**Visit note for the design office**

I visited a diagnostics lab that fills and samples microplates by hand over two shifts. They want a benchtop liquid handling workstation that runs unattended, and so do other clinical and biotech labs. Expect 200 a year. This is a premium product: accuracy and uptime sell it, and price comes second.

**The work**
- 16 pipetting channels with independent volume, height and spacing, 1 to 1,000 µL, closing up to the 9 mm wells of ANSI/SLAS plates. Position repeats within 0.1 mm.
- Disposable conductive tips: bore 5.8 mm, groove 2.1 mm above the tip's shoulder, hanging 90 mm. It must sense the liquid's surface through them. Used tips go into a bag inside.
- Labware is up to 120 mm tall.
- It moves plates (127.76 x 85.48 mm, 300 g), held by either pair of sides.
- 54 tracks at 22.5 mm for the labs' carriers. A six-track carrier is 135 x 497 mm, weighs up to 6 kg loaded, and has a module 2 rack under its right rail. The machine draws carriers in and reads their barcodes.
- From one end of the deck to the other in 4 s.
- Some labs will add a 96-channel head later; provide a mounting for it.

**The place**
- Lab bench: at most 1,900 wide, 900 deep, 1,000 high (mm), and 200 kg. Room at 15 to 30 °C.
- 230 V, 600 W. A PC controls it.
- During a run, no hand may reach the arm from the front, the rear or either end. A 12 mm finger must not get in, and guards take a 50 N push.

**Our means**
We have machining, sheet metal, welding, finishing, electronics assembly and a metrology room. Regular suppliers do castings, forgings, mouldings, rubber, springs, glass and plastics, extrusions, gears, grinding, circuit boards and motion parts.

## Design

## What tips and tracks demand

54 tracks x 22.5 = 1,215 mm of deck. Tip waste lies beyond it, so the arm travels ±633.5 mm. I allow 45 kg for the loaded arm, an estimate to be weighed. Sixteen channels pressing tips on at 40 N push up with 640 N, more than the arm's 441 N weight. The arm must therefore be held down as well as carried.

Below, x runs along the width, y from the rear and z up from the bench.

## Main choices

| Choice | Option | At the brief's limits | Result |
|---|---|---|---|
| Arm | Cantilever from a rear rail | 5 µm of yield across a 34 mm block becomes 0.1 mm at the front tip, 655 mm out | Uses up the whole tolerance |
| | Rear rail, front hung from a shaft | With the channels forward, the front carries 45 x 9.81 x 467 / 679 = 304 N | Chosen |
| Channels | All on one side | Bodies under 9 mm; the hollow Y motor is 11.9 long | Does not fit |
| | Alternately left and right | Bodies of 17.5 in 18 mm | Chosen |
| Y drive | A belt for each channel | 16 loops past every neighbour | Too crowded |
| | Fixed spindle, turning nuts | One spindle serves eight channels | Chosen |
| End panes | Inside the frame | Inner face at 828; the arm reaches 830.6 | Costs travel |
| | Outside the frame | Full travel | Chosen |

## An arm held at both ends

A size 15 profile rail on the rear beam guides the arm. At the front, an 8 mm thick bar hangs plumb under a 12 mm shaft. It bends to absorb what rail and shaft are out of parallel. Two grooved rollers carry the arm and a third holds it down.

The rail lies on a box made of the beam's back wall and an inner guard. With the walls alone (I = 508,000 mm⁴), about 300 N midway between feet 750 apart bends it by 0.02 mm.

Eight channels overhang each side, so the side beams are closed tubes, 56 x 49 with 3 mm walls. Eight pushes of 40 N, 155 mm from the tube's middle, give 50 N m. The tube twists about 0.0009 rad; slit open, it would twist about 0.17.

## Sixteen channels at 9 mm

A ball bush is 30 long, but a channel is only 17.5 thick. Neighbours on one side therefore put their bushes on different shafts, and a 4 mm bronze slipper steadies each channel on its other shaft. Two preloaded miniature blocks guide each head; rack and pinion only drive it.

The 4.7 mm plunger moves 73 mm: 17.35 mm² x 73 = 1,266 µL. The tip's O-ring is 5.6 across when slack, so it enters the 5.8 bore freely. A sleeve then squeezes its cord from 1.3 to 0.8 and spreads it into the groove. A plastic bush insulates the pipette tube for level sensing.

## Plates and carriers

A link and a hand of 138 mm each reach 276. The jaws open from 67 to 131 mm, so they take either side of a plate. The jaw screw's 1 mm lead holds a plate without power.

A sled in the front trough raises a module 2 wheel by 8 mm into a carrier's rack. Its barcode reader turns on a mast.

## Force needed, force available

| Axis | Needs | Has |
|---|---|---|
| Arm | 45 kg x 2 m/s² = 90 N, plus friction | 0.3 N m x 10 x 0.8 / 15.9 mm = 151 N |
| Channel Y | 1.4 kg x 5 m/s² = 7 N, plus friction | 18 N, 25 peak |
| Channel Z | 40 N on a tip, less 6 N of head weight = 34 N | 0.19 N m / 4.5 mm = 42 N, with brake |
| Piston | Air at 100 mbar 0.2 N, plus seal friction | 20 N |
| Squeeze | Ring 40 + spring 4 + friction 10 = 54 N | 70 N |
| Gripper Y | About 4 kg x 3 m/s² = 12 N, plus friction | 18 N, 25 peak |
| Gripper lift | 2.3 kg: 23 N | 40 N, with brake |
| Shoulder, wrist | 0.05 kg m² x 8 rad/s² = 0.4 N m | 0.55 x 35/17 = 1.1 N m |
| Jaws | 3 N / (2 x 0.4) = 4 N | 15 N |
| Sled | 2 kg x 3 m/s² = 6 N, plus friction | 45 N |
| Carrier wheel | 6 x 9.81 x 0.3 = 18 N | 0.7 N m / 20 mm = 35 N |
| Wheel lift | 18 x tan 20° = 7 N, plus the cradle's weight | 30 N |

## Pieces for 200 machines a year

| Pieces | Material | Process, and what it asks |
|---|---|---|
| Rear beam, trough | S235, 3 mm | Laser, fold, weld; rail seat milled after welding |
| Cross members; tray | S235; galvanised DX51D | Laser, fold |
| Deck, cable duct | Stainless 304 | Laser; duct folded |
| Track guides | Acetal | Moulded in nine-track strips, 18 a machine |
| Top rails, front posts, side beams, slides | 6063-T6 | Extruded, sawn; constant section |
| Frame corners | A356 | Investment cast, then tapped |
| Rear, front and top panes | Acrylic, 3 and 5 mm | Laser |
| End panes; bay floor, rear sill | 5052-H32, 4 mm; 1.5 mm | Laser, fold |
| Carriage, end block, channel frames, gripper link | 6061-T6 | Milled |
| Y shafts, front guide shaft | Hardened shaft steel | Sawn, tapped across |
| Tip coupling | Stainless 303 and 316 | Turned |
| Plunger; gland | Stainless 316; phosphor bronze | Ground; milled and reamed |
| Racks | Brass | Teeth cut in bar |
| Insulator, squeeze yoke | PBT-GF30 | Turned; milled |
| Jaws, wheel cradle | Acetal | Milled |

Bought: motors, rails, ball bushes, spindles, belts, bearings, hinges, gas strut, supply, contactors, sensors and reader.

## Cables and the locked cover

One flat cable rolls in the duct along the deck's rear edge and feeds a bus board on the arm. From there a flat cable loops to each channel and to the gripper, whose pivots are hollow for their leads. A second cable serves the sled.

The front cover locks during a run. Its switch holds two contactors in series, so an open cover cuts every drive. Logic stays powered, so the axes with encoders keep their position.

## Assembly and service

1. Join beam, cross members and trough.
2. Fit the autoloader, then the supply tray.
3. Fit the X drive, then the arm, with gripper and channels already threaded on and closed by the end block.
4. Fit deck and duct, posts, brace and top frame, cover, and last the bay's floor, the rear sill and the end, rear and top panes.

One screw frees the gland over a piston seal; the plunger must also come out before the seal can be changed. The fixed panes need a key.

## Against the brief

- **16 channels at 9 mm:** met; heads are 8.5 thick.
- **1 to 1,000 µL:** capacity met at 1,266. Accuracy at 1 µL, a stroke of 0.058 mm, to be tested.
- **0.1 mm repeatability, level sensing, tip seal:** to be tested. The front brace, 1,504 between its screws, can sag by 304 x 1,504³ / (48 x 200,000 x 504,000) = 0.2 midway, and less with the channels back. The controller must correct heights for this, or the brace be stiffened.
- **Used tips:** to be tested; a 75° slope sheds them into the bag's bay, but the bag's holder is still to be designed.
- **120 mm labware:** met for labware standing on the deck itself; 236 - 90 = 146 under a tip, and 146 under the fingers, so 26 remain for the carrier's floor and for what a carried plate hangs below them. We ask the buyer for both heights.
- **Plates, either side, 300 g:** jaw opening and grip force met. The plate's edge passes under the palm, only 3 mm above the pads, so the hold is to be tested on real plates.
- **54 tracks:** met. **6 kg carriers:** force met, but the shelf on which they wait is still to be designed; only its lugs are fitted. A carrier's end stops 7 mm behind the wheel's axis, so the last millimetres are to be tested. Barcode reading: to be tested.
- **4 s:** met by calculation; 1,267 / 500 + 0.25 = 2.8 s.
- **96-channel head:** an outrigger with two 12 mm shafts is fitted; its load is to be tested.
- **Size:** met with the cover shut, at 1,712.5 x 801 x 903 over screw heads. The cover swings out to about 1,063 deep and rests at about 940 when open, beyond the 900. Waiting carriers, 497 long, stand out further still. We ask the buyer: may both overhang the bench's front during loading?
- **200 kg:** to be tested. The pieces add up to about 191 kg, still without the loading flap, the bag's holder, the carriers' shelf and about 3 kg for a thicker rear pane. These must stay within the 9 left; weigh the first machine with them on.
- **15 to 30 °C:** to be tested; the rear pane outgrows the frame by 58 x 10⁻⁶ x 813 x 15 = 0.71 at its outermost screws, which have 0.75 of play. That leaves 0.04 for errors in the holes; fitted near 22 °C, the pane moves only about half as far.
- **230 V, 600 W:** to be tested. The supply can deliver 41 x 14.6 = 599 W, so its losses would take full load over 600. The controller therefore holds the supply to 12 A: 41 x 12 / 0.85 = 579 W, if its efficiency is 85%. At 82% it would be 600, so the draw from the mains is to be measured, and the limit lowered if it is higher. Fewer axes can then move at once.
- **Guarding, rear and ends:** missed. The front upright at the end opposite the waste is open at its foot, 27 x 17, and lets a finger up behind the pane; it needs a cap. Over each end of the connector panel, a gap of 13 x 60 lets a finger in to the wiring under the deck, though not to the arm; it needs a cover. Elsewhere the largest gap toward the arm is 10.5. The 45 mm between bench and panes would let a hand in from below, through the bag's bay and through a gap of 26 behind the rear beam. A folded floor closes the bay, and a sill the gap. The floor's inner lip also covers the 13 mm left over the ends of the cross member. How the bag comes out must be worked out with its holder.
- **Guarding, front:** missed. The loading gap under the cover is 157 high. A locked flap must close it whenever the arm has power; carriers are then drawn in only while the arm stands still, and the sled needs a drive circuit of its own. A hand could also come in over the front rail, so a screwed pane closes the top, which the brief leaves out; the heat inside is to be tested.
- **50 N push:** met by calculation at both ends, where only 2.9 mm (waste end) and 3.5 mm (stowed gripper) separate the pane from the arm at its stop. The end panes are therefore of 4 mm aluminium, with a plate stiffness of 421,000 N mm. If its four screws alone held it, the wider one would bend by 0.039 x 50 x 722² / 421,000 = 2.4; acrylic of 3 mm is about 50 times less stiff. The rear pane has 27 mm and misses by calculation: over the 704 between its upper and lower screws it would bend by 0.017 x 50 x 704² / 8,400 = 50. At 5 mm thick it would be 11, so it must be thickened. It is then to be tested, as are the front and top panes.
- **PC control:** a USB socket is fitted; to be tested with the PC.
- **Unattended running, uptime:** to be tested; the life of belts, seals and rolling cables is still to be worked out.
- **Cost:** not costed.

To the buyer: the loading flap, with its lock and the sled's own drive circuit, the bag's holder and the carriers' shelf are not yet in the model that follows. All three are still to be designed, and hold up its release, as do the upright's cap, the covers over the connector panel's ends, the thicker rear pane and the brace's sag.

design.py (build123d, millimetres) builds the pieces and their assembly, and ends with product, the parts list, where each made piece names the folder of its shop programs. Its other words: bodies: what moves as one, the first standing still; joins: how the copies of a body hold; joints: a tree, each at 0 in the pose drawn; stops: copies that meet at the end of a range; loops: pins that close a linkage; couples: gears, screws, belts and cables; springs: their two ends; cables: drawn only; order: each copy with the way it comes from, and how far; show: about six seconds of the product at work; yearly: how many are made in a year; spec: the ratings, loads, sizes and flows of such a product; drives: what moves each axis; tools: tool points with their payload. Part 1 of 6:

FILE: design.py
"""X runs along the width toward track 1, y from the rear toward the operator, z up from the bench.
The arm's pieces take x from the arm's middle, a channel's take x and y from its tip, the sled's take x from its wheel."""

import math
from collections import defaultdict
from functools import cache

from build123d import *


# ---------------------------------------------------------------- Sizes: housing
HALF, DEPTH, HEIGHT = 832, 772, 903
TOP_RAIL, TOP_ROUND = 35, 25
EAVE = HEIGHT - TOP_RAIL
RAIL_WALL, RAIL_WEB = 4, 6  # the floor is as thick as the web
GROOVE_Z, GROOVE_WIDE, GROOVE_DEEP = 886, 8, 3
SPIGOT_LONG, SPIGOT_SCREW = 25, (17, 15)  # across the rail, from its end
PEG = (12, 26)  # the corner's square peg, from the outer faces
PEG_SCREW_Z = (858, 846)
PEG_MID = sum(PEG) / 2
POST_FOOT, POST_WIDE, POST_DEEP, POST_WALL = 45, 100, 40, 2.5
POST_IN, POST_BACK = HALF - POST_WIDE, DEPTH - POST_DEEP
POST_RIB, POST_STRUT_WALL = 6, 8  # where screws go in
POST_SCREWS = [(757, 135), (790, 75)]
ANGLE_LEG, ANGLE_WALL, ANGLE_FOOT = 20, 3, 215
ANGLE_HOLES_Z = (225, 245, 300, 500, 700, 800)
BRACKET_Y, BRACKET_TOP, BRACKET_THICK = (6, 48), 255, 4
BRACKET_SCREWS = [(40, z) for z in (70, 135, 170)]
REAR_CLIPS_X, FRONT_CLIPS_X = (-680, -400, -120, 120, 400, 680), (-400, 400)
SHORT_CLIPS_X, SIDE_CLIPS_Y = (-638, -147, 147, 638), (230, 542)
CLIP_LONG, CLIP_SHORT, CLIP_PITCH, CLIP_THICK = 40, 18, 24, 6
CLIP_TOP, CLIP_SCREW = GROOVE_Z + GROOVE_WIDE / 2 + 4.9, TOP_RAIL + CLIP_THICK + 4  # the top pane's seat, and its screw from the rail's face
REAR_TABS_X, FRONT_TABS_X, TAB_SCREW, TAB_HOLE_Z = (-398, 0, 398), (-245, 245), 14, 850
HOLDERS_Y, HOLDER = (156, 616), (80, 14, 10)
HOLDER_IN, HOLDER_LIP, HOLDER_GROOVE, HOLDER_PLAY = 9, 2, 6, 0.3  # its screw from the rail's face
TIE_WIDE, TIE_TOP, TIE_SCREW_Z = 16, 894, 877  # under the top pane
EXTENSION_OUT, EXTENSION_SCREWS_Z, EXTENSION_BAR_Y = 865, (300, 800), (120, 652)
EXTENSION_BAR_HIGH, EXTENSION_BAR_SCREW_Z, EXTENSION_POST_SCREW_Y = 18, 877, 740.5
PANE_STOP_Y, PANE_STOP_Z, PANE_STOP_SHEET = (714, 746), (220, 858), 1.5
BRACE_Z, BRACE_SHEET, BRACE_SCREWS = (765, 865), 3, [(x, z) for x in (752, 785) for z in (825, 850)]
GUIDE_D, GUIDE_Z, GUIDE_HALF = 12, 790, 795
GUIDE_Y = POST_BACK - BRACE_SHEET - GUIDE_D / 2
GUIDE_SCREWS_X = [120 * k for k in range(-6, 7)]
PANE_HALF, PANE_THICK, PANE_FOOT, PANE_HOLE = 750, 5, 328, 5.5  # the holes let the acrylic grow
PANE_FRONT = DEPTH + PANE_THICK
PANE_SCREWS, PANE_WASHER = [(736, 612), (736, TAB_HOLE_Z)], 0.8
FIXED_PANE, END_PANE, PANE_GAP, PANE_LAP = 3, 4, 1, 15  # thickness of the rear pane and of the end panes, room at their edges, lap over the base's ends
FIXED_SCREWS_Z, PANE_STOP_SCREW_Y, DRIVER_HOLE = (275, 828), 722, 9
WASTE_PANE_X = -HALF - PANE_STOP_SHEET
VENT, VENTS = (130, 8), [(675, 692 + 20 * k) for k in range(5)]
END_SPACER, SPACER_WASHER, SPACER_STUD, SPACER_THREAD = 10, 0.5, 6, 7
COVER_BUFFER_AT, COVER_BUFFER_SEAT, COVER_BUFFER_SUNK = (741, 385), 10.2, 4.5
HINGE_Y, HINGE_Z, HINGES_X = 783, 599, (-620, -310, 0, 310, 620)
HINGE_WIDE, HINGE_LEAF, HINGE_HOLES = 58, 30, (18, 17)
BAR_HALF, BAR_Y, BAR_HIGH = 728, 762, 27
TRACK_BAR_Z, TRACK_BAR_Y, TRACK_BAR_SLOPE = (325, 378), 795, 15
TRACK_BAR_SCREWS_X, TRACK_BAR_SCREW_Z = (-680, -450, -225, 0, 225, 450, 680), 338
TRACK_BAR_TOP_SCREWS = [(245 * k, 779.4) for k in range(-2, 3)]
LAMP_Z, TICK = 357, (1, 24, 0.3)  # wide, long, deep
STRUT_X, STRUT_FOOT, STRUT_HEAD, COVER_SWING = -721, (762, 345), (762, 558), 150
STRUT_SPACER = 6.9
LEVER_X = (-716, -679)
LEVER_SCREWS = [(-700, 767), (-685, 767)]
POWER_SWITCH, SWITCH_HOLE, SWITCH_PEG = (775, 187), 20, 12.7
COVER_SWITCH_SCREWS, COVER_MAGNET = [(748, 328), (748, 358)], (24, 30, 12)

# ---------------------------------------------------------------- Sizes: base and deck
SHEET, BASE_Z, BASE_HALF, END_THICK = 3, 50, 817, 6
BASE_END = BASE_HALF + END_THICK
DECK_TOP = 168
DECK_UNDER = DECK_TOP - SHEET
BEAM_Y, BEAM_WALL_TOP = (30, 155), 152
BED_Y, BED_TOP, BED_SHOULDER = (26, 52), 160, 3
TROUGH_Y = (580, POST_BACK)
LEDGE_TOP, LEDGE_WIDE, LEDGE_HALF = 162, 48, 612  # carries the guide strips
FEET_X, FEET_Y = (-750, 0, 750), (88, 700)
CROSS_X, CROSS_Z, CROSS_FLANGE, CROSS_TAB = (-648, -22, 640), (72, 152), 56, 28
CROSS_TOP_Y, CROSS_SCREWS_Z, CROSS_SCREW_X = (215, 520), (92, 136), 19
CROSS_MID = (BEAM_Y[1] + TROUGH_Y[0]) / 2
DECK_Y, DECK_BAY_Y = (62.5, 620), (160, 563)  # no finger passes between deck and rail
DECK_SCREWS_Y, DECK_SCREWS_X = (245, 490), (-601, -9, 9, 624)
DECK_END_SCREWS_Y = (146, 600)
TRACKS, TRACK_PITCH, STRIP_TRACKS = 54, 22.5, 9
STRIP_LONG = STRIP_TRACKS * TRACK_PITCH
STRIPS_X = [(k - 2.5) * STRIP_LONG for k in range(TRACKS // STRIP_TRACKS)]
TRACKS_X = [(k - (TRACKS - 1) / 2) * TRACK_PITCH for k in range(TRACKS)]
GUIDE_ROWS_Y, LOADER_ROW_Y = (183, 552), 713
FIN_LONG, FIN_WIDE, FIN_HIGH, STRIP_WIDE = 30, 3.9, 9, 36
STRIP_SCREWS_X = (-2.5 * TRACK_PITCH, 2.5 * TRACK_PITCH)
DUCT_Y, DUCT_TOP, DUCT_LIP, DUCT_SHEET, DUCT_LONG = (62, 120), 254, 187, 1.5, 820
DUCT_SCREWS_X, DUCT_SCREW_Y = (-330, -110, 110, 330), 131
DUCT_TOP_SCREWS, CAP_END_SCREWS = [(236, 75), (708, 75)], [(112, 189), (112, 230)]
CAP_SCREWS = [(DUCT_LONG - 16, 76), (DUCT_LONG - 16, 106)]
STOP_BAR_SCREWS_X, STOP_BAR_Z = (-520, -180, 180, 520), (186, 232)
STOP_BAR_SCREW_Z = 220
WASTE_X, WASTE_Y, WASTE_TOP, WASTE_STEP = (-648, -610), (142, 570), 298, (232, 262)
WASTE_SCREWS, NEEDLE_SCREWS = [(-630, 180), (-630, 545)], [(-640, 553.5), (-640, 564.5)]
CHUTE_Y, CHUTE_DEEP, CHUTE_TOP, CHUTE_SLOPE = (265, 495), 26, 292, 75  # tips fall on it and slide out into the bag
NEEDLES = [(-622, 556.5 + 9 * k) for k in range(8)]
SHELF_LUGS_X, SHELF_LUG_SCREWS_Z, LUG_TOP_SCREW_Z = (-580, -95, 95, 580), (78, 121), 159.5
LID_Y, LID_Z, LID_END_SCREWS_X = 668, (160, 162), (-790, -680, 680, 790)
PADS_X, PAD_SCREW_Z, PAD_PANE_Z, PAD_FLOOR = REAR_TABS_X, 137, 146, 4
BED_SCREWS, BEAM_END_SCREW, TROUGH_END_SCREWS = [(x, 157.5) for x in (-788, -398, 398, 788)], (68, 120), [(610, 132), (722, 132)]
TROUGH_FRONT_SCREWS = [(360 * (k - 1.5), 148) for k in range(4)]
BEAM_PORTS, BELT_WINDOW = [(x, 97) for x in (-495, -52, 289)], 689
CABLE_PORT, SMALL_PORT = 20, 10
HOME_SENSOR, HOME_SENSOR_Y, HOME_SENSOR_LONG = (560, 132), 95, 66  # its two nuts set it 1 off the belt driver
BEAM_CABLE_PORTS, TROUGH_PORT, DECK_PORT = [(60, 125), (-560, 112)], (700, 125), (60, 105)
CROSS_PORTS, SWITCH_PORT, LAMP_PORT, LAMP_HOLE = [(190, 112), (552, 125)], (775, 343), (754, 560), (612, LAMP_Z)
POST_PORT, MAINS_PORT, MAINS_GLAND = (765, 104), (735, 128), (520, 128)
STRUT_LONG = STRUT_HEAD[1] - STRUT_FOOT[1]
TRAY_Y, TRAY_Z, TRAY_SHEET, TRAY_SCREWS_Y, TRAY_SCREW_Z = (165, 570), 74, 1.5, (230, 500), 90
FLOOR_Z, FLOOR_LAP, BAY_FLOOR_LIPS = BASE_Z - TRAY_SHEET, 20, (70, 162)  # underside, lap under beam and trough, tops of the outer and inner lip
BAY_FLOOR_SCREWS = [(x, y) for y in (BEAM_Y[1] - 13, TROUGH_Y[0] + 13) for x in (-800, -740, -680)]  # three in the beam, three in the trough
SILL_FRONT, SILL_SCREWS = 50, [(310 * (k - 2.5), 42) for k in range(6)]
SUPPLY_AT, SUPPLY_SIZE, SUPPLY_HOLES = (470, 290), (215, 115, 50), (75, 25)
MASTER_AT, MASTER_SIZE = (200, 400), (160, 110)
MASTER_HOLES = [(x, side * y) for x, y in ((-74, 49), (0, 36), (74, 49)) for side in (-1, 1)]
MASTER_SCREWS = [(MASTER_AT[0] + x, MASTER_AT[1] + y) for x, y in MASTER_HOLES]
BRIDGE_AT, BRIDGE_BACK, BRIDGE_HOLE_Z = (-56, -24), 5.24, 20  # the X servo's bridge on the board: its middle, the back of its tab and the tab's hole
SINK_AT, SINK_SIZE, SINK_BASE, SINK_HOLES = (BRIDGE_AT[0], BRIDGE_AT[1] + BRIDGE_BACK), (38, 30, 40), 7, [(-14, 3.5), (14, 3.5)]
SINK_SCREWS = [(SINK_AT[0] + x, SINK_AT[1] + y) for x, y in SINK_HOLES]
CONTACTORS_AT, CONTACTOR_SIZE, CONTACTOR_EARS = [(320, 215), (320, 290)], (30, 44, 44), 27
CONTACTOR_SCREWS = [(x, y + way * CONTACTOR_EARS) for x, y in CONTACTORS_AT for way in (-1, 1)]
MASTER_SOCKETS = {"supply": (71, -27), "usb": (73, 5), "accessories": (72, 28), "x motor": (-52, -47), "arm": (-18, -47), "home": (11, -48), "carriers": (29, -48),
                  "contactors": (48, -48), "sled motor": (48, 48), "sled": (24, 48), "cover": (2, 48), "lamps": (-18, 48)}
SUPPLY_PEGS = [(MASTER_SOCKETS["supply"][0] + 2.3, MASTER_SOCKETS["supply"][1] + way * 8) for way in (-1, 1)]  # of its socket
EARTH_STUD, BONDING_STUD, PANEL_STUD, BEAM_STUD = (605, 240), (605, 205), (228, 135), (596, 138)
INLET_AT, USB_AT, SOCKETS_AT = (285, 128), (480, 128), [(375, 128), (410, 128)]
INLET_SCREWS = [(INLET_AT[0] + dy, INLET_AT[1]) for dy in (-29, 29)]
PRESS, GLUE_GAP, BEDDING = 0.06, 0.04, 0.2  # on the diameter: of bushes in their seats, for retaining compound, and for epoxy
BOARD_THICK, STANDOFF_HIGH = 1.6, 6

# ---------------------------------------------------------------- Sizes: X drive
X_RAIL_Y, X_RAIL_HALF, X_RAIL_PITCH, X_RAIL_WIDE, X_RAIL_HIGH = 44, 810, 60, 15, 15
X_RAIL_SCREWS_X = [k * X_RAIL_PITCH for k in range(-13, 14)]
X_BLOCKS_X, SHOES_X, X_BLOCK_LONG, X_BLOCK_TOP, X_BLOCK_HOLES = (-143, 143), (-150, 150), 61, 188, 13
PULLEY_X, PULLEY_Z = 762, 112
X_PULLEY_D, X_BELT_THICK, X_BELT_Y = 30.7, 1.7, (68, 83)  # HTD 5M, 20 teeth; the belt's back
X_BELT_PITCH, X_BELT_TOOTH, BELT_SQUEEZE = 5, (3.2, 2.2), 0.1  # the groove for a tooth: wide, deep
X_BELT_TOP = PULLEY_Z + X_PULLEY_D / 2 + X_BELT_THICK
X_CLAMP_HALF, X_CLAMP_TEETH, X_CLAMP_SCREWS = 32, 12, [(x, y) for x in (-20, 20) for y in (62, 89)]  # six teeth of each end of the belt
X_MOTOR_HOLES = [(-PULLEY_X + dx, PULLEY_Z + dz) for dx in (-18, 18) for dz in (-18, 18)]
X_BELT_SLOT, SLED_BELT_SLOT = 8, 4  # the motors slide so far to tighten their belts
MOTOR_PLATE_X, MOTOR_PLATE_Z = (-BASE_HALF, -700), (58, 150)
GUARD_Y = (47, 47 + SHEET)
BUFFER_LONG, X_BUFFER_AT = 10, (X_RAIL_Y, 180.5)
X_TRAVEL = BASE_HALF - BUFFER_LONG - X_BLOCKS_X[1] - X_BLOCK_LONG / 2

# ---------------------------------------------------------------- Sizes: arm
ARM_X, ARM_HALF = -552, 185
CARRIAGE_Y, CARRIAGE_SKIN = (35, 59), 6
SHOE_TOP, CARRIAGE_SHOULDER, CARRIAGE_TOP = 196, 495, 530
FOOT_FRONT, POCKET_Z = 53, (212, 405)
SHOE_SCREWS_X, CARRIAGE_SCREWS = (-20, 20), [(-133, 317), (133, 317), (0, 268)]
DRIVER_HALF, DRIVER_SCREWS, DRIVER_PINS = 50, [(-42, 203), (42, 203)], [(-30, 203), (30, 203)]
UPPER, SPINDLE, LOWER = (112, 510), (80, 478), (160, 440)
Y_SHAFT_D, SPINDLE_D, SPINDLE_LEAD = 12, 10, 9
SHAFT_SEAT, SHAFT_PLAY = 8, 0.04
NOSE_Y, NOSE_Z = (710, 728), (415, 497)
SIDE_BEAM_X, SIDE_BEAM_Z, SIDE_BEAM_WALL, SHAFT_RIB = (127, 183), (468, 517), 3, 6
SIDE_BEAM_HALF, SIDE_BEAM_MID = (NOSE_Y[0] - CARRIAGE_Y[1]) / 2, (NOSE_Y[0] + CARRIAGE_Y[1]) / 2
SHAFT_SCREWS_Y, SIDE_BEAM_SCREWS, SIDE_BEAM_PORT = (-225, -75, 75, 225), [(147, 474), (177, 490)], (168, 0)
ROOT_SCREW_Y = CARRIAGE_Y[0] + 6.5  # under the heads of the screws that hold the side beams to the carriage
BALL_BUSH_D, BALL_BUSH_LONG, BALL_BUSH_GAP, SLIPPER_D, SLIPPER_LONG = 21, 30, 80, 22.5, 4  # LM12UU-OP, open over 80 degrees
SIDE_Y, SIDE_Z, SIDE_SHEET = (37, 726), (415, 515), 1.5
SIDE_MID = sum(SIDE_Y) / 2
SIDE_SCREWS = [(y, z) for y in (48, 715) for z in (428, 484)]
SIDE_WINDOWS_Y, SIDE_WINDOW = (-80, 80), (46, 38, 448)
BEAD_CROSSES_Y, BEAD_Z, BEAD_OUT, BEAD = (-160, 0, 160), 464, 21, (30, 2, 1.5)  # long, wide, high
OUTRIGGER_X, OUTRIGGER_Z, OUTRIGGER_Y = (ARM_HALF + SIDE_SHEET, 226), (415, 512), (41, 719)
OUTRIGGER_SHAFTS = [(207, 434), (207, 493)]
OUTRIGGER_PORTS = [(200, 456), (216, 456)]
HANGER_Y, HANGER_Z, HANGER_WIDE = (GUIDE_Y - 4, GUIDE_Y + 4), (530, 764), 22  # plumb under the guide shaft
HANGER_SCREWS_Z, TROLLEY_SCREWS_Z = (537, 550), (742, 756)
TROLLEY_Y, TROLLEY_Z, TROLLEY_HALF, TROLLEY_TONGUE = (710, 715), (797, 822), 45, (14, 734)
ROLLER_D, ROLLER_FLANGE, ROLLER_WIDE = 16, 18, 8
ROLLERS = [(x, GUIDE_Z + way * (GUIDE_D + ROLLER_D) / 2) for x, way in ((-32, 1), (32, 1), (0, -1))]  # two carry the arm, and one holds it down
BUS_BOARD, BUS_Z, BUS_Y, BUS_HOLES = (108, 150), 425, 48, (49, 69)
BUS_SOCKETS = {"trunk": (0, -68), **{k: (35 if k % 2 else -35, 64 - 16 * (k // 2)) for k in range(17)}}  # 0 is the gripper's
CABLE_WAY_Z, CABLE_LANE = (453, 469), 176

# ---------------------------------------------------------------- Sizes: channel
CHANNELS, CHANNEL_PITCH = 16, 9
FIRST_CHANNEL_Y, PACKED_PITCH, CHANNEL_GAP = 200, 21, 0.5
SLAB = 8.75  # half the room of one channel
FRAME_Y = (-6.25, SLAB)
FRAME_IN, FRAME_Z = -38, (435, 584)
Z_RAIL_AT, Z_RAIL, Z_RAIL_Z = (-47.5, -5), (7, 4.8), (434.5, 819.5)  # MGN7: middle of its foot; wide, high
Z_RAIL_SCREWS_Z, Z_RAIL_SUNK = [Z_RAIL_Z[0] + 5 + 75 * k for k in range(6)], 2.3
Z_BLOCKS_Z, Z_BLOCK, Z_BLOCK_HOLES = (451.5, 566.5), (30.8, 17, 8), (6, 6.5)  # MGN7H: long, wide, high
Z_BLOCK_TOP, Z_BLOCK_SCREW_Y, Z_BLOCK_ROOM = Z_RAIL_AT[1] + Z_BLOCK[2], 6, -57
Z_BLOCK_SCREWS = [(Z_RAIL_AT[0] + i * Z_BLOCK_HOLES[0], z + j * Z_BLOCK_HOLES[1]) for z in Z_BLOCKS_Z for i in (-1, 1) for j in (-1, 1)]
Y_MOTOR_D, Y_MOTOR_Z, Y_MOTOR_EARS, Y_MOTOR_SEAT = 42, (-7, 4.9), 25.5, 3.75
GUIDES_Y, FRAME_OUT = (1.25, 4.25), 124  # middles of the upper and lower guide
FRAME_LEDGE, STAY_OUT, BUSH_SCREW_LONG = 528, 176, 5
LAP_Y, LAP_SCREWS = 0.75, [(-133, 452.5), (-113, 452.5)]
RACK_X, RACK_BACK, RACK_Z = (-70, -62), -7.2, (556, 832)
MODULE, PINION_TEETH, PINION_AT = 0.5, 18, (0.5, 570)
RACK_PITCH_Y = PINION_AT[0] - MODULE * PINION_TEETH / 2
RACK_FRONT = RACK_PITCH_Y + MODULE
Z_MOTOR_FACE, Z_MOTOR_END, Z_MOTOR_EARS = -82, -150, 11
PINION_BEARING, PINION_BEARING_X = (8, 5, 2.5), -60.5  # MR85: outside, bore, wide
RACK_GUIDE_SCREWS = [(-76.5, 538), (-76.5, 549)]
CASE_X, CASE_Y, CASE_Z, CASE_WALL = (-172, -80), (-7, SLAB), (596, 832), 1.5
TONGUE_TOP, CASE_SCREWS = 630, [(-91, 606), (-91, 622)]
LAMP_HOLES = [(-125, z) for z in (642, 654, 666)]
AXIS_BOARD, AXIS_HOLES, AXIS_BOARD_Y = (88, 160), (38, 72.5), -3.6
AXIS_SOCKETS = {"bus": (24.5, -74), "z": (7.2, -74), "y": (-10.6, -74), "head": (-20, 74)}
AXIS_BOARD_AT = (sum(CASE_X) / 2, TONGUE_TOP + AXIS_BOARD[1] / 2)
AXIS_LAMPS = [(AXIS_BOARD_AT[0] - x, z - AXIS_BOARD_AT[1]) for x, z in LAMP_HOLES]
BOARD_STOP = (-140, TONGUE_TOP + AXIS_BOARD[1] + 1.7)
CASE_WINDOWS, CASE_WINDOW_ROUND = [(-160, -107, 606, 647), (-121, -91, 774, 812)], 4  # a finger reaches the sockets
SLIDE_Z, SPINE_X, WING_END, BRIDGE_HIGH = (434, 820), (-37, -31), -22.5, 12
SPINE_SCREWS = [(sum(SPINE_X) / 2, y) for y in (-6, 6)]
RACK_SCREW = (sum(RACK_X) / 2, SLIDE_Z[1] + BRIDGE_HIGH / 2)
HEAD_HALF, HEAD_BACK, HEAD_DRIVE_X = 4.25, SPINE_X[1], -15
HEAD_BASE_Z, HEAD_NECK_TOP, HEAD_TOP_Z = (461, 473), 531, (586, 600)
SENSOR_Z, CYLINDER_Z, CHAMBER_FLOOR = 521, (526, 591), 502
PLUNGER_Z, PLUNGER_D, STROKE = 510, 4.7, 73  # 17.3 microlitres a mm
HEAD_SCREWS = [(-26.5, sum(z) / 2) for z in (HEAD_BASE_Z, HEAD_TOP_Z)]
HEAD_BOARD, HEAD_BOARD_AT, HEAD_BOARD_Y, HEAD_BOARD_SCREWS = (24, 110), (-17.5, 657), 5.25, [(-25.5, 608), (-25.5, 682)]
HEAD_BOARD_HOLES = [(HEAD_BOARD_AT[0] - x, z - HEAD_BOARD_AT[1]) for x, z in HEAD_BOARD_SCREWS]
HEAD_SOCKETS = {"flex": (0, 50), "tip": (-8, -15), "piston": (-8, -26), "squeeze": (-8, -38), "sensor": (-5, -51)}
PISTON_YOKE_Z, PISTON_NUT_LONG, PISTON_PITCH = (604, 614), 16, 0.7
SCREW_CAP_Z, SCREW_CAP_THICK, SCREW_CAP_SCREW, PISTON_JOURNAL = PISTON_YOKE_Z[0] + PISTON_NUT_LONG + STROKE, 6, (-26, 0), 3
GLAND_LONG, GLAND_EAR, GLAND_SCREW, SEAL_BORE = 7.6, 3, (-7.6, 0), 6.4
SQUEEZE_YOKE_Z, SQUEEZE_MOTOR_LONG = (448, 457), 40
TIP_SENSOR, TIP_SENSOR_FACE, TIP_SENSOR_Z = (3, 12), -4.65, 446  # across, long
TIP_Z = 404  # underside of the stop disc, 236 over the deck
STOP_HIGH, RING_CORD, TUBE_TOP, TUBE_NOSE, INSULATOR_TOP = 4.8, 1.3, 469, 417, 470.5
SLEEVE_Z, SLEEVE_STEP, EJECTOR_Z, EJECTOR_LIFT = 410.5, 431, (411, 433), 3

# ---------------------------------------------------------------- Sizes: plate gripper
GRIPPER_Y, GRIPPER_Z = (64, 88), (432, 574)
Y_BUFFER_AT, Y_BUFFER_THICK, BUFFER_POST = (115, 484), 5, 25
TIP_Y = (CARRIAGE_Y[1] + BUFFER_POST + BUFFER_LONG - FRAME_Y[0] + CHANNEL_GAP, NOSE_Y[0] - BALL_BUSH_LONG / 2 + GUIDES_Y[1] - CHANNEL_GAP)
COLUMNS, COLUMN_D = [(2, 80.5), (44, 80.5)], 10
COLUMN_Z = (423, 838)
LIFT_RACK_X, LIFT_RACK_Y, LIFT_TEETH, LIFT_AT = (17, 25), (65, 73), 36, (48, 573)
LIFT_MOUNT_X, LIFT_MOUNT_SCREWS = (27, 37), [(32, 541), (32, 551)]
LIFT_MOTOR_HOLES = [(LIFT_AT[0] - 11.5, LIFT_AT[1] + d) for d in (-11.5, 11.5)]  # NEMA 11
BRAKE_X, BRAKE_SCREWS = (107, 142), [(114, 549), (135, 549)]
PLATE_X, PLATE_Z, PLATE_SHEET = (10, 177), (534, 836), 2
PLATE_SCREWS = {3: [(14, 817), (167, 817), (14, 647), (167, 624), (115, 635), (115, 610), (69, 598)], 4: [(69, 676), (69, 755), (140, 828)]}
GRIPPER_BOARD_AT = (124, 735)
CROWN_Z, HEEL_Z, LIFT_RACK_SCREWS_Z = (826, 842), (404, 431), (422, 836)
SHOULDER_AT, LINK_LONG, LINK_HALF, LINK_HIGH, LINK_MID_Z = (34, 117), 138, 22, 44, 378
GEAR_TEETH, PIVOT_PINION_TEETH = 35, 17  # module 1
GEAR_CENTRES = (GEAR_TEETH + PIVOT_PINION_TEETH) / 2
PIVOT_MOTOR_EARS, PIVOT_SEAT, PIVOT_BOSS, PIVOT_FIT = 15.5, 12, 4, 11.95
LID_SCREWS = [(x, y) for x in (52, 86) for y in (-18, 18)]
PALM_Z, JAW_SCREW_X, JAW_RODS_X, JAW_Z = (-25, 0), 75, (54, 96), -12  # from the palm's top
JAW_Y, JAW_NUT_Y, JAW_OPEN, JAW_REACH, JAW_LEAD, FINGER_THICK = (14, 37), (16, 24), 30, 56, 1, 3
PADS_ON_FINGER, PADS_HIGH = [(LINK_LONG + dx, -32) for dx in (-26, 26)], (1.2, 1.5)  # the outer pad stands higher by what the finger yields
FINGER_SCREWS = [(64, JAW_Z), (86, JAW_Z)]

# ---------------------------------------------------------------- Sizes: autoloader
SLED_X, SLED_TRAVEL = 0, 600
SLED_RAIL_Y, SLED_BLOCK_X, SLED_BLOCK_LONG, SLED_FOOT_Z = 640, -100, 45, (66, 72)
SLED_RAIL_X = (SLED_BLOCK_X - SLED_TRAVEL - SLED_BLOCK_LONG / 2, SLED_BLOCK_X + SLED_TRAVEL + SLED_BLOCK_LONG / 2)
SLED_RAIL_SCREWS_X = [SLED_BLOCK_X + (k - 2.5) * 225 for k in range(6)]
SLED_BUFFERS_X = (SLED_RAIL_X[0] - 5, SLED_RAIL_X[1] + 5)
SLED_PULLEYS_X, SLED_PULLEY_D, SLED_BELT_Y = (-745, 560), 12.2, (593, 599)  # GT2, 20 teeth
SLED_BELT_THICK, SLED_BELT_PITCH, SLED_BELT_TOOTH, SLED_CLAMP_TEETH = 0.6, 2, (1.2, 0.8), 10  # the belt's back; the groove for a tooth: wide, deep
SLED_PULLEY_Z = SLED_FOOT_Z[1] + SLED_BELT_THICK + SLED_PULLEY_D / 2
SLED_MOTOR_HOLES = [(SLED_PULLEYS_X[1] + dx, SLED_PULLEY_Z + dz) for dx in (-15.5, 15.5) for dz in (-15.5, 15.5)]  # NEMA 17
SLED_CLAMP_THICK, SLED_CLAMP_SCREWS = 4, [(SLED_BLOCK_X, 588.5), (SLED_BLOCK_X, 603.5)]
SLED_BLOCK_SCREWS = [(SLED_BLOCK_X + dx, SLED_RAIL_Y + dy) for dx in (-10, 10) for dy in (-10, 10)]
WEB_X, WEB_Y, SLED_TOP_Z = (-178, -16), (654, 666), (163, 167)
WEB_FOOT_SCREWS, WEB_TOP_SCREWS = [(-132, 660), (-45, 660)], [(-112, 660), (-45, 660)]
SLED_TOP_SCREWS = [(-90, 635), (-122, 635), (-165, 630), (-165, 648)]
SLED_BOARD_AT, SLED_PORT = (-97, 115), (-182, 645)
WHEEL_AT, WHEEL_MODULE, WHEEL_TEETH, WHEEL_WIDE, WHEEL_LIFT = (642, 144), 2, 20, 8, 8  # it rises into the rack under a carrier
LIFT_PINS, LIFTER_AT, LIFTER_EARS = [(-66, 642), (-18, 642)], (-42, 642), 14
CRADLE_Z, CRADLE_FACE = (100, 130), -12
MAST_X, MAST_Y, SWIVEL_AT = (-172, -136), (668, 694), (681, 244)
MAST_SCREWS = [(x, SWIVEL_AT[0]) for x in (-164, -144)]
READER_X, READER_HOLES_Z = (-124, -74), (-20, 20)
SWIVEL_FACE, JOURNAL_D = -146, 14

# ---------------------------------------------------------------- Features
WAY = {"x": Vector(1, 0, 0), "y": Vector(0, 1, 0), "z": Vector(0, 0, 1)}
PITCH = {2: 0.4, 2.5: 0.45, 3: 0.5, 4: 0.7, 5: 0.8, 6: 1, 8: 1.25, 10: 1.5}
CLEAR = {2: 2.4, 2.5: 2.9, 3: 3.4, 4: 4.5, 5: 5.5, 6: 6.6, 10: 11}
CLINCH = {3: 4.2, 4: 5.4, 5: 6.4}  # holes for self-clinching nuts
FLAT_AT = 0.375  # of its diameter, from a motor shaft's axis
CUT = Mode.SUBTRACT
CENTRE = [(0, 0)]


def plane(axis, level):
    """The sketch plane across an axis. Sketches are drawn in (y, z), (x, z) or (x, y)."""
    return {"x": Plane.YZ.offset(level), "y": Plane.XZ.offset(-level), "z": Plane.XY.offset(level)}[axis]


def point(axis, level, spot):
    return plane(axis, level).from_local_coords(spot)


def facing(axis, way, level, spot):
    """The place that turns a piece's z along an axis, forward (1) or back (-1)."""
    return Plane(point(axis, level, spot), x_dir=WAY["y" if axis == "x" else "x"], z_dir=WAY[axis] * way).location


def both(spots):
    """Spots and their mirror images."""
    return [(side * u, v) for side in (-1, 1) for u, v in spots]


def grid(centre, half):
    return [(centre[0] + i * half[0], centre[1] + j * half[1]) for i in (-1, 1) for j in (-1, 1)]


def outline(*corners):
    """A sketch through corners (u, v), or (u, v, radius) where one is rounded."""
    if sum(a[0] * b[1] - b[0] * a[1] for a, b in zip(corners, corners[1:] + corners[:1])) < 0:
        corners = corners[::-1]
    turns = []
    for k, corner in enumerate(corners):
        here = Vector(*corner[:2])
        if len(corner) < 3 or not corner[2]:
            turns.append([here])
            continue
        back, on = ((Vector(*corners[j % len(corners)][:2]) - here).normalized() for j in (k - 1, k + 1))
        half, radius = math.radians(back.get_angle(on)) / 2, corner[2]
        lead = radius / math.tan(half)
        turns.append([here + back * lead, here + (back + on).normalized() * (radius / math.sin(half) - radius), here + on * lead])
    edges = []
    for turn, following in zip(turns, turns[1:] + turns[:1]):
        if len(turn) == 3:
            edges.append(Edge.make_three_point_arc(*turn))
        if (following[0] - turn[-1]).length > 1e-6:
            edges.append(Edge.make_line(turn[-1], following[0]))
    return Face(Wire(edges))


def rect(u0, u1, v0, v1, radius=0):
    return outline((u0, v0, radius), (u1, v0, radius), (u1, v1, radius), (u0, v1, radius))


def window(centre, wide, high, radius=0):
    return rect(centre[0] - wide / 2, centre[0] + wide / 2, centre[1] - high / 2, centre[1] + high / 2, radius)


def disc(d, centre=(0, 0)):
    return Face(Wire.make_circle(d / 2, Plane((*centre, 0))))


def slot(centre, d, travel):
    return window(centre, d + travel, d, d / 2)


def dee(d, gap=0):
    """The section of a motor shaft with its flat toward +u, or of the bore that fits it."""
    return disc(d + gap) - rect(FLAT_AT * d + gap / 2, d, -d, d)


def hexagon(across):
    return outline(*[(across / math.sqrt(3) * math.cos(k * math.pi / 3), across / math.sqrt(3) * math.sin(k * math.pi / 3)) for k in range(6)])


def folded(thick, *path):
    """The section of a sheet that lies left of the path, bent at each corner to an inner radius of one thickness."""
    points = [Vector(*p) for p in path]
    runs = [(b - a).normalized() for a, b in zip(points, points[1:])]
    near, far = [], []
    for k, here in enumerate(points):
        before, after = runs[max(k - 1, 0)], runs[min(k, len(runs) - 1)]
        left = WAY["z"].cross(before + after) * (thick / (1 + before.dot(after)))
        turn = before.cross(after).Z
        radii = (0, 0) if abs(turn) < 1e-9 else (2 * thick, thick) if turn > 0 else (thick, 2 * thick)
        near.append((here.X, here.Y, radii[0]))
        far.append((here.X + left.X, here.Y + left.Y, radii[1]))
    return outline(*near, *far[::-1])


def pad(axis, start, end, *sketches, mode=Mode.ADD):
    """Extrudes sketches along an axis from one level to another."""
    extrude([plane(axis, start) * s for s in sketches], amount=abs(end - start), dir=WAY[axis] * (end - start), mode=mode)


def cut(axis, start, end, *sketches):
    pad(axis, start, end, *sketches, mode=CUT)


def spin(*profile):
    """Revolves a profile of (radius, z) about z."""
    revolve(Plane.XZ * outline(*profile), Axis.Z)


def drill(axis, start, end, d, spots):
    cut(axis, start, end, *[disc(d, s) for s in spots])


def sink(axis, start, end, spots, *profile):
    """Holes with a stepped profile of (diameter, depth), from start toward end."""
    corners = [(0, 0), *[(d / 2, depth) for d, depth in profile], (0, profile[-1][1])]
    tool = Solid.revolve(Plane.XZ * outline(*corners), 360, Axis.Z)
    add([facing(axis, math.copysign(1, end - start), start, s) * tool for s in spots], mode=CUT)


def tap(axis, start, end, size, spots):
    """Blind threads from start to end, with the core hole three pitches deeper."""
    depth, core = abs(end - start), size - PITCH[size]
    sink(axis, start, end, spots, (size, 0), (size, depth), (core, depth), (core, depth + 3 * PITCH[size]))


def countersink(axis, start, end, size, spots):
    """Through holes for ISO 10642 screws."""
    head, clear = 2.24 * size, CLEAR[size]
    sink(axis, start, end, spots, (head, 0), (clear, (head - clear) / 2), (clear, abs(end - start)))


def counterbore(axis, start, floor, end, size, spots):
    """Through holes for ISO 4762 screws whose heads bear on a floor."""
    head, deep = CAP_HEAD[size] + (0.5 if size < 4 else 1), abs(floor - start)
    sink(axis, start, end, spots, (head, 0), (head, deep), (CLEAR[size], deep), (CLEAR[size], abs(end - start)))


def seat(axis, start, end, d, spots, lead=0.3):
    """Fitted bores with a lead-in at start."""
    sink(axis, start, end, spots, (d + 2 * lead, 0), (d, lead), (d, abs(end - start)))


def rod(d, long, lead=0.5, bore=0):
    """A round bar or tube on z = 0 with a lead-in at both ends."""
    spin((bore / 2, 0), (d / 2 - lead, 0), (d / 2, lead), (d / 2, long - lead), (d / 2 - lead, long), (bore / 2, long))


def ring(d, bore, start, end):
    spin((bore / 2, start), (d / 2, start), (d / 2, end), (bore / 2, end))


BACKLASH = 0.06  # of the module, on each gear


def gear(module, teeth):
    """An involute gear of 20 degrees with a tooth on +u."""
    pitch = module * teeth / 2
    base, tip, root = pitch * math.cos(math.radians(20)), pitch + module, pitch - 1.25 * module
    involute = lambda r: math.tan(math.acos(min(base / r, 1))) - math.acos(min(base / r, 1))
    half = lambda r: (math.pi / 2 - BACKLASH) / teeth + involute(pitch) - involute(r)
    polar = lambda r, a: (r * math.cos(a), r * math.sin(a))
    low = max(base, root)
    edges = []
    for k in range(teeth):
        mid, step = 2 * math.pi * k / teeth, 2 * math.pi / teeth
        for side in (-1, 1):
            edges.append(Edge.make_three_point_arc(*[polar(r, mid + side * half(r)) for r in (low, pitch, tip)]))
            if low > root:
                edges.append(Edge.make_line(polar(root, mid + side * half(low)), polar(low, mid + side * half(low))))
        edges.append(Edge.make_three_point_arc(*[polar(tip, mid + f * half(tip)) for f in (-1, 0, 1)]))
        edges.append(Edge.make_three_point_arc(*[polar(root, a) for a in (mid + half(low), mid + step / 2, mid + step - half(low))]))
    return Face(Wire(edges))


def rack_gaps(module, line, way, first, count):
    """The tooth gaps of a rack along v, whose teeth point along u (way 1) or against it from the pitch line."""
    half = lambda rise: module * ((math.pi / 2 + BACKLASH) / 2 + rise * math.tan(math.radians(20)))
    return [outline(*[(line + way * rise * module, first + k * math.pi * module + side * half(rise)) for rise, side in ((1.1, -1), (-1.25, -1), (-1.25, 1), (1.1, 1))]) for k in range(count)]


# ---------------------------------------------------------------- Standard parts
CAP_HEAD = {2: 3.8, 2.5: 4.5, 3: 5.5, 4: 7, 5: 8.5, 6: 10}
KEY = {2: 1.5, 2.5: 2, 3: 2.5, 4: 3, 5: 4, 6: 5}


def shank(size, long):
    return [(size / 2, -long + 0.12 * size), (0.38 * size, -long), (0, -long)]


@cache
def make_cap_screw(size, long):
    head = CAP_HEAD[size] / 2
    with BuildPart() as part:
        spin((0, size), (head - 0.08 * size, size), (head, 0.9 * size), (head, 0), (size / 2, 0), *shank(size, long))
        cut("z", size, 0.45 * size, hexagon(KEY[size]))
    return part.part


@cache
def make_button_screw(size, long):
    with BuildPart() as part:
        spin((0, 0.55 * size), (0.39 * size, 0.55 * size), (0.86 * size, 0.22 * size), (0.95 * size, 0.08 * size), (0.95 * size, 0), (size / 2, 0), *shank(size, long))
        cut("z", 0.55 * size, 0.22 * size, hexagon(0.62 * size))
    return part.part


@cache
def make_sunk_screw(size, long):
    with BuildPart() as part:
        spin((0, 0), (1.12 * size, 0), (size / 2, -0.62 * size), *shank(size, long))
        cut("z", 0, -0.44 * size, hexagon(0.62 * size))
    return part.part


@cache
def make_set_screw(size, long):
    with BuildPart() as part:
        spin((0, 0), (size / 2, 0), *shank(size, long))
        cut("z", 0, -0.39 * size, hexagon(size / 2))
    return part.part


@cache
def make_nut(size, across, high):
    with BuildPart() as part:
        pad("z", 0, high, hexagon(across))
        drill("z", 0, high, size, CENTRE)
    return part.part


@cache
def make_clinch_nut(size, d, high):
    with BuildPart() as part:
        spin((size / 2, -0.9), (CLINCH[size] / 2, -0.9), (CLINCH[size] / 2, 0), (d / 2, 0), (d / 2, high), (size / 2, high))
    return part.part


@cache
def make_ring(d, bore, long):
    """Bushes, bearing rings, spacers and standoffs."""
    with BuildPart() as part:
        ring(d, bore, 0, long)
    return part.part


@cache
def make_cable_bush(hole, wall):
    """Pushed into its hole up to the flange on z = 0; its lip springs out behind the wall."""
    bore, stem = hole / 2 - 1.1, hole / 2
    with BuildPart() as part:
        spin((bore, -wall - 2), (stem - 0.3, -wall - 2), (stem + 0.5, -wall), (stem, -wall), (stem, 0), (stem + 1.6, 0), (stem + 1.6, 1.2, 0.5), (bore, 1.2, 0.5))
    return part.part


@cache
def make_o_ring(bore, cord):
    with BuildPart() as part:
        Torus((bore + cord) / 2, cord / 2)
    return part.part


def make_belt(span, wheel_d, thick, wide):
    """The back of a toothed belt round wheels at the origin and span along x. Its ends meet in a clamp; it is drawn closed and without its teeth"""
    with BuildPart() as part:
        for grow, mode in ((thick, Mode.ADD), (0, CUT)):
            r = wheel_d / 2 + grow
            pad("y", 0, wide, rect(-r, span + r, -r, r, r), mode=mode)
    return part.part


def flanged_wheel(d, flange, start, end, bore, driven):
    spin((0, start), (flange / 2, start), (flange / 2, start + 1), (d / 2, start + 1), (d / 2, end - 1), (flange / 2, end - 1), (flange / 2, end), (0, end))
    cut("z", start, end, dee(bore, GLUE_GAP) if driven else disc(bore))


# ---------------------------------------------------------------- Base
def cross_screws():
    """Where the cross members' tabs meet the beam and the trough."""
    return [(x + way * CROSS_SCREW_X, z) for x, way in zip(CROSS_X, (1, 1, -1)) for z in CROSS_SCREWS_Z]


PAD_SCREWS, LUG_SCREWS = [(x, PAD_SCREW_Z) for x in PADS_X], [(x, z) for x in SHELF_LUGS_X for z in SHELF_LUG_SCREWS_Z]
SLED_IDLER_AT, SLED_DRIVE_AT = [(x, SLED_PULLEY_Z) for x in SLED_PULLEYS_X]
SLED_BUFFERS, TRAY_SCREWS = [(x, SLED_RAIL_Y) for x in SLED_BUFFERS_X], [(y, TRAY_SCREW_Z) for y in TRAY_SCREWS_Y]


def trim_ledge(y0, y1):
    for side in (-1, 1):
        cut("x", side * LEDGE_HALF, side * BASE_HALF, rect(y0, y1, LEDGE_TOP - 2 * SHEET - 1, DECK_TOP))

@cache
def make_rear_beam():
    back, front = BEAM_Y
    under = LEDGE_TOP - SHEET
    with BuildPart() as part:
        pad("x", -BASE_HALF, BASE_HALF, folded(SHEET, (back, BEAM_WALL_TOP), (back, BASE_Z), (front, BASE_Z), (front, under), (front + LEDGE_WIDE, under)))
        trim_ledge(front - 10, front + LEDGE_WIDE)
        drill("y", back, back + SHEET, 22, BEAM_PORTS)
        drill("y", back, back + SHEET, 30, [(BELT_WINDOW, PULLEY_Z)])
        drill("y", back, back + SHEET, 12.2, [(PULLEY_X, PULLEY_Z)])
        drill("y", back, back + SHEET, 9, [(474, 140), (620, 140)])
        drill("y", back, back + SHEET, 6, [(40, 111), (374, 111)])
        drill("y", back, back + SHEET, CLINCH[4], PAD_SCREWS)
        drill("y", front, front - SHEET, CLEAR[6], [(PULLEY_X, PULLEY_Z)])
        cut("y", front, front - SHEET, *[slot(s, CLEAR[5], X_BELT_SLOT) for s in X_MOTOR_HOLES])
        drill("y", front, front - SHEET, CLINCH[5], cross_screws())
        drill("y", front, front - SHEET, 4, [BEAM_STUD])
        drill("y", front, front - SHEET, 8.4, [HOME_SENSOR])
        drill("y", front, front - SHEET, CABLE_PORT, BEAM_CABLE_PORTS)
        drill("z", BASE_Z, BASE_Z + SHEET, CLEAR[10], [(x, FEET_Y[0]) for x in FEET_X])
        drill("z", BASE_Z, BASE_Z + SHEET, 3, SILL_SCREWS + BAY_FLOOR_SCREWS[:3])
    return part.part


@cache
def make_rail_bed():
    """The rail's seat and the shoulder that lines it up are milled after welding."""
    (back, front), shoulder, top = BED_Y, X_RAIL_Y - X_RAIL_WIDE / 2, BED_TOP + BED_SHOULDER
    with BuildPart() as part:
        pad("x", -BASE_HALF, BASE_HALF, outline((back, BEAM_WALL_TOP), (front, BEAM_WALL_TOP), (front, BED_TOP), (shoulder, BED_TOP), (shoulder, top), (back, top)))
        drill("z", BEAM_WALL_TOP, BED_TOP, 4, [(x, X_RAIL_Y) for x in X_RAIL_SCREWS_X])
        tap("y", back, back + 7.5, 4, BED_SCREWS)
    return part.part


@cache
def make_motor_plate():
    """Stiffens the beam's wall against the pull of the belt.."""
    with BuildPart() as part:
        pad("y", BEAM_Y[1], BEAM_Y[1] + END_THICK, rect(*MOTOR_PLATE_X, *MOTOR_PLATE_Z, 3))
        cut("y", BEAM_Y[1], BEAM_Y[1] + END_THICK, *[slot(s, CLEAR[5], X_BELT_SLOT) for s in X_MOTOR_HOLES])
    return part.part


@cache
def make_belt_guard():
    """Stands between the belt and the holes in the beam's back, and closes a box under the rail.."""
    with BuildPart() as part:
        pad("y", *GUARD_Y, rect(-BASE_HALF, BASE_HALF, BASE_Z + SHEET, BEAM_WALL_TOP))
        drill("y", *GUARD_Y, 18, [(PULLEY_X, PULLEY_Z)])
    return part.part


@cache
def make_beam_end():
    with BuildPart() as part:
        pad("x", 0, END_THICK, outline((BEAM_Y[0], BASE_Z, 3), (BEAM_Y[1], BASE_Z, 6), (BEAM_Y[1], DECK_UNDER, 1), (58, DECK_UNDER, 3), (58, X_BLOCK_TOP - 2, 3), (BEAM_Y[0], X_BLOCK_TOP - 2, 3)))
        drill("x", 0, END_THICK, 5, BRACKET_SCREWS)
        drill("x", 0, END_THICK, 4, [X_BUFFER_AT, BEAM_END_SCREW])
        tap("z", DECK_UNDER, DECK_UNDER - 8, 3, [(END_THICK / 2, DECK_END_SCREWS_Y[0])])
    return part.part


def loader_guide_screws():
    return [(x + dx, LOADER_ROW_Y) for x in STRIPS_X for dx in STRIP_SCREWS_X]


@cache
def make_front_trough():
    back, front = TROUGH_Y
    under = LEDGE_TOP - SHEET
    with BuildPart() as part:
        pad("x", -BASE_HALF, BASE_HALF, folded(SHEET, (back - LEDGE_WIDE, under), (back, under), (back, BASE_Z), (front, BASE_Z), (front, LID_Z[0]), (front - 32, LID_Z[0])))
        trim_ledge(back - LEDGE_WIDE, back + 10)
        drill("y", back, back + SHEET, CLINCH[5], cross_screws() + [SLED_IDLER_AT])
        cut("y", back, back + SHEET, slot(SLED_DRIVE_AT, 22.2, SLED_BELT_SLOT), *[slot(s, CLEAR[3], SLED_BELT_SLOT) for s in SLED_MOTOR_HOLES])
        drill("y", back, back + SHEET, CABLE_PORT, [TROUGH_PORT, MAINS_PORT])
        drill("y", back, back + SHEET, 4, [BEAM_STUD])
        drill("y", front, front - SHEET, CLINCH[5], both(POST_SCREWS))
        drill("y", front, front - SHEET, CLINCH[4], LUG_SCREWS)
        drill("y", front, front - SHEET, CABLE_PORT, [POST_PORT])
        drill("y", front, front - SHEET, 3, TROUGH_FRONT_SCREWS)
        drill("z", BASE_Z, BASE_Z + SHEET, CLEAR[10], [(x, FEET_Y[1]) for x in FEET_X])
        drill("z", BASE_Z, BASE_Z + SHEET, 3, [(x, SLED_RAIL_Y) for x in SLED_RAIL_SCREWS_X] + BAY_FLOOR_SCREWS[3:])
        drill("z", BASE_Z, BASE_Z + SHEET, CLINCH[4], SLED_BUFFERS)
        drill("z", LID_Z[0], LID_Z[0] - SHEET, 3, loader_guide_screws() + [(x, LOADER_ROW_Y) for x in LID_END_SCREWS_X])
    return part.part


@cache
def make_trough_end():
    with BuildPart() as part:
        pad("x", 0, END_THICK, outline((TROUGH_Y[0], BASE_Z, 6), (TROUGH_Y[1], BASE_Z, 1), (TROUGH_Y[1], DECK_UNDER, 1), (TROUGH_Y[0], DECK_UNDER, 1)))
        drill("x", 0, END_THICK, 4, TROUGH_END_SCREWS)
        tap("z", DECK_UNDER, DECK_UNDER - 8, 3, [(END_THICK / 2, DECK_END_SCREWS_Y[1])])
    return part.part


@cache
def make_trough_lid():
    with BuildPart() as part:
        pad("z", *LID_Z, rect(-BASE_HALF + 0.5, BASE_HALF - 0.5, LID_Y, TROUGH_Y[1] - 0.5, 1))
        drill("z", *LID_Z, CLEAR[3], loader_guide_screws() + [(x, LOADER_ROW_Y) for x in LID_END_SCREWS_X])
    return part.part


def screws_over(number):
    """The deck's screws that go into one cross member."""
    return [(x, y) for x in DECK_SCREWS_X if abs(x - CROSS_X[number]) < CROSS_FLANGE for y in DECK_SCREWS_Y]


@cache
def make_cross_member(number):
    """Its outer face lies on x = 0 and y counts from its middle. The third is the connector panel, and stands turned round."""
    half, top, way = (TROUGH_Y[0] - BEAM_Y[1]) / 2, (CROSS_TOP_Y[1] - CROSS_TOP_Y[0]) / 2, -1 if number == 2 else 1
    own = lambda spots: [(way * (y - CROSS_MID), z) for y, z in spots]
    with BuildPart() as part:
        pad("z", *CROSS_Z, folded(SHEET, (CROSS_TAB, half), (0, half), (0, -half), (CROSS_TAB, -half)))
        pad("y", -top, top, folded(SHEET, (CROSS_FLANGE, DECK_UNDER), (0, DECK_UNDER), (0, CROSS_Z[0])))
        drill("y", -half, half, CLEAR[5], [(CROSS_SCREW_X, z) for z in CROSS_SCREWS_Z])
        drill("z", DECK_UNDER, DECK_UNDER - SHEET, CLINCH[4], [(way * (x - CROSS_X[number]), y - CROSS_MID) for x, y in screws_over(number)])
        if number:
            drill("x", 0, SHEET, CLEAR[3], own(TRAY_SCREWS))
            drill("x", 0, SHEET, CABLE_PORT, own([CROSS_PORTS[number - 1]]))
        if number == 2:
            cut("x", 0, SHEET, window(own([INLET_AT])[0], 48, 28, 2))  # IEC 60320 C14 with fuse
            drill("x", 0, SHEET, 3, own(INLET_SCREWS))
            drill("x", 0, SHEET, 16.3, own([*SOCKETS_AT, MAINS_GLAND]))
            drill("x", 0, SHEET, 4, own([PANEL_STUD]))
            drill("x", 0, SHEET, 22.3, own([USB_AT]))
    return part.part


@cache
def make_tray():
    """Hangs under the deck with the supply and the master board, and shuts fingers out.."""
    left, right = CROSS_X[1] + SHEET, CROSS_X[2] - SHEET
    floor = (TRAY_Z, TRAY_Z + TRAY_SHEET)
    with BuildPart() as part:
        pad("y", *TRAY_Y, folded(TRAY_SHEET, (left, 99), (left, TRAY_Z), (right, TRAY_Z), (right, 99)))
        cut("z", *floor, window((SLED_DRIVE_AT[0], TROUGH_Y[0]), 56, 92, 3))  # for the sled's motor
        drill("x", left, right, CLINCH[3], TRAY_SCREWS)
        drill("z", *floor, CLEAR[4], grid(SUPPLY_AT, SUPPLY_HOLES))
        drill("z", *floor, 4.2, MASTER_SCREWS)
        drill("z", *floor, CLINCH[4], CONTACTOR_SCREWS)
        drill("z", *floor, 4, [EARTH_STUD, BONDING_STUD])
        cut("z", *floor, *[window((x, y), 8, 100, 4) for first, y in ((360, 440), (60, 260)) for x in range(first, first + 220, 20)])  # vents, out and in
    return part.part


@cache
def make_master_board():
    with BuildPart() as part:
        bare_board(MASTER_SIZE, MASTER_HOLES + SINK_SCREWS)
        drill("z", 0, BOARD_THICK, 3, SUPPLY_PEGS)
    return part.part


@cache
def make_servo_bridge():
    """It stands on the board, with the back of its tab on y = 0. Its eleven leads are drawn as one"""
    with BuildPart() as part:
        pad("x", -10.1, 10.1, outline((0, 5.5), (0, BRIDGE_HOLE_Z + 3), (-1.6, BRIDGE_HOLE_Z + 3), (-1.6, 16.2), (-4.5, 16.2), (-4.5, 5.5)))
        pad("z", 0, 5.5, window((0, -4.2), 17.5, 0.6))
        drill("y", 0, -1.6, 3.8, [(0, BRIDGE_HOLE_Z)])
    return part.part


@cache
def make_heat_sink():
    wide, deep, high = SINK_SIZE
    with BuildPart() as part:
        pad("z", 0, high, rect(-wide / 2, wide / 2, 0, SINK_BASE), *[window(((wide - 2) * (k / 6 - 0.5), deep / 2), 2, deep) for k in range(7)])
        drill("y", 0, SINK_BASE, 3, [(0, BRIDGE_HOLE_Z)])
        drill("z", 0, 10, 3, SINK_HOLES)
    return part.part


@cache
def make_contactor():
    wide, long, high = CONTACTOR_SIZE
    with BuildPart() as part:
        pad("z", 0, high, window((0, 0), wide, long, 3))
        pad("z", 0, 4, window((0, 0), 14, 2 * CONTACTOR_EARS + 10, 3))
        drill("z", 0, 4, CLEAR[4], [(0, -CONTACTOR_EARS), (0, CONTACTOR_EARS)])
    return part.part


@cache
def make_supply():
    with BuildPart() as part:
        pad("z", 0, SUPPLY_SIZE[2], window((0, 0), *SUPPLY_SIZE[:2], 2))
        cut("z", 18, SUPPLY_SIZE[2], rect(SUPPLY_SIZE[0] / 2 - 16, SUPPLY_SIZE[0], -50, 50))  # terminals
        drill("z", SUPPLY_SIZE[2], SUPPLY_SIZE[2] - 4, 58, [(-45, 0)])  # fan
        drill("z", 0, 6, 4, grid((0, 0), SUPPLY_HOLES))
    return part.part


@cache
def make_inlet():
    with BuildPart() as part:
        pad("z", -32, 0, window((0, 0), 47.5, 27.5, 2))
        pad("z", 0, 2.5, window((0, 0), 66, 32, 6))
        drill("z", 0, 2.5, CLEAR[3], [(y - INLET_AT[0], 0) for y, _ in INLET_SCREWS])
        cut("z", 2.5, -14, outline((-20, -8), (4, -8), (4, 4), (0, 8), (-16, 8), (-20, 4)))
    return part.part


@cache
def make_panel_socket(d):
    with BuildPart() as part:
        spin((0, -20), (d / 2, -20), (d / 2, 0), (d / 2 + 2.5, 0), (d / 2 + 2.5, 3), (d / 2 - 2.5, 3), (d / 2 - 2.5, -8), (0, -8))
    return part.part


@cache
def make_mains_gland():
    with BuildPart() as part:
        spin((3.75, -8), (8, -8), (8, 0), (7.6, 3.5), (7.6, 5.5), (10.6, 5.5), (10.6, 20), (7.6, 25), (3.75, 25))
        pad("z", 0, 3.5, hexagon(19) - disc(7.5))
    return part.part


@cache
def make_earth_stud():
    with BuildPart() as part:
        rod(4, 12, 0.3)
    return part.part


@cache
def make_foot():
    with BuildPart() as part:
        spin((0, 0), (19, 0), (19, 4), (8, 10), (8, 16), (5, 16), (5, 66), (0, 66))
    return part.part


@cache
def make_pane_pad():
    """Reaches from the beam to the rear pane."""
    face = -BEAM_Y[0]
    with BuildPart() as part:
        pad("z", -9, 14, rect(-7, 7, face, 0))
        counterbore("y", face, -PAD_FLOOR, 0, 4, CENTRE)
        tap("y", face, face + 9, 4, [(0, PAD_PANE_Z - PAD_SCREW_Z)])
    return part.part


@cache
def make_shelf_lug():
    """The loading shelf hooks onto these."""
    with BuildPart() as part:
        pad("x", -6, 6, outline((0, 56, 1), (8, 56, 1), (8, 146, 2), (20, 146, 1), (20, 164, 1), (14, 164, 1), (14, 155, 2), (0, 155, 1)))
        drill("y", 0, 8, CLEAR[4], [(0, z) for z in SHELF_LUG_SCREWS_Z])
        drill("y", 14, 20, 3, [(0, LUG_TOP_SCREW_Z)])
    return part.part


# ---------------------------------------------------------------- Deck
def duct_screws(side):
    return [(side * DUCT_LONG / 2 + x, DUCT_SCREW_Y) for x in DUCT_SCREWS_X]


def deck_screws(side):
    return [(x, y) for x in DECK_SCREWS_X if x * side > 0 for y in DECK_SCREWS_Y]
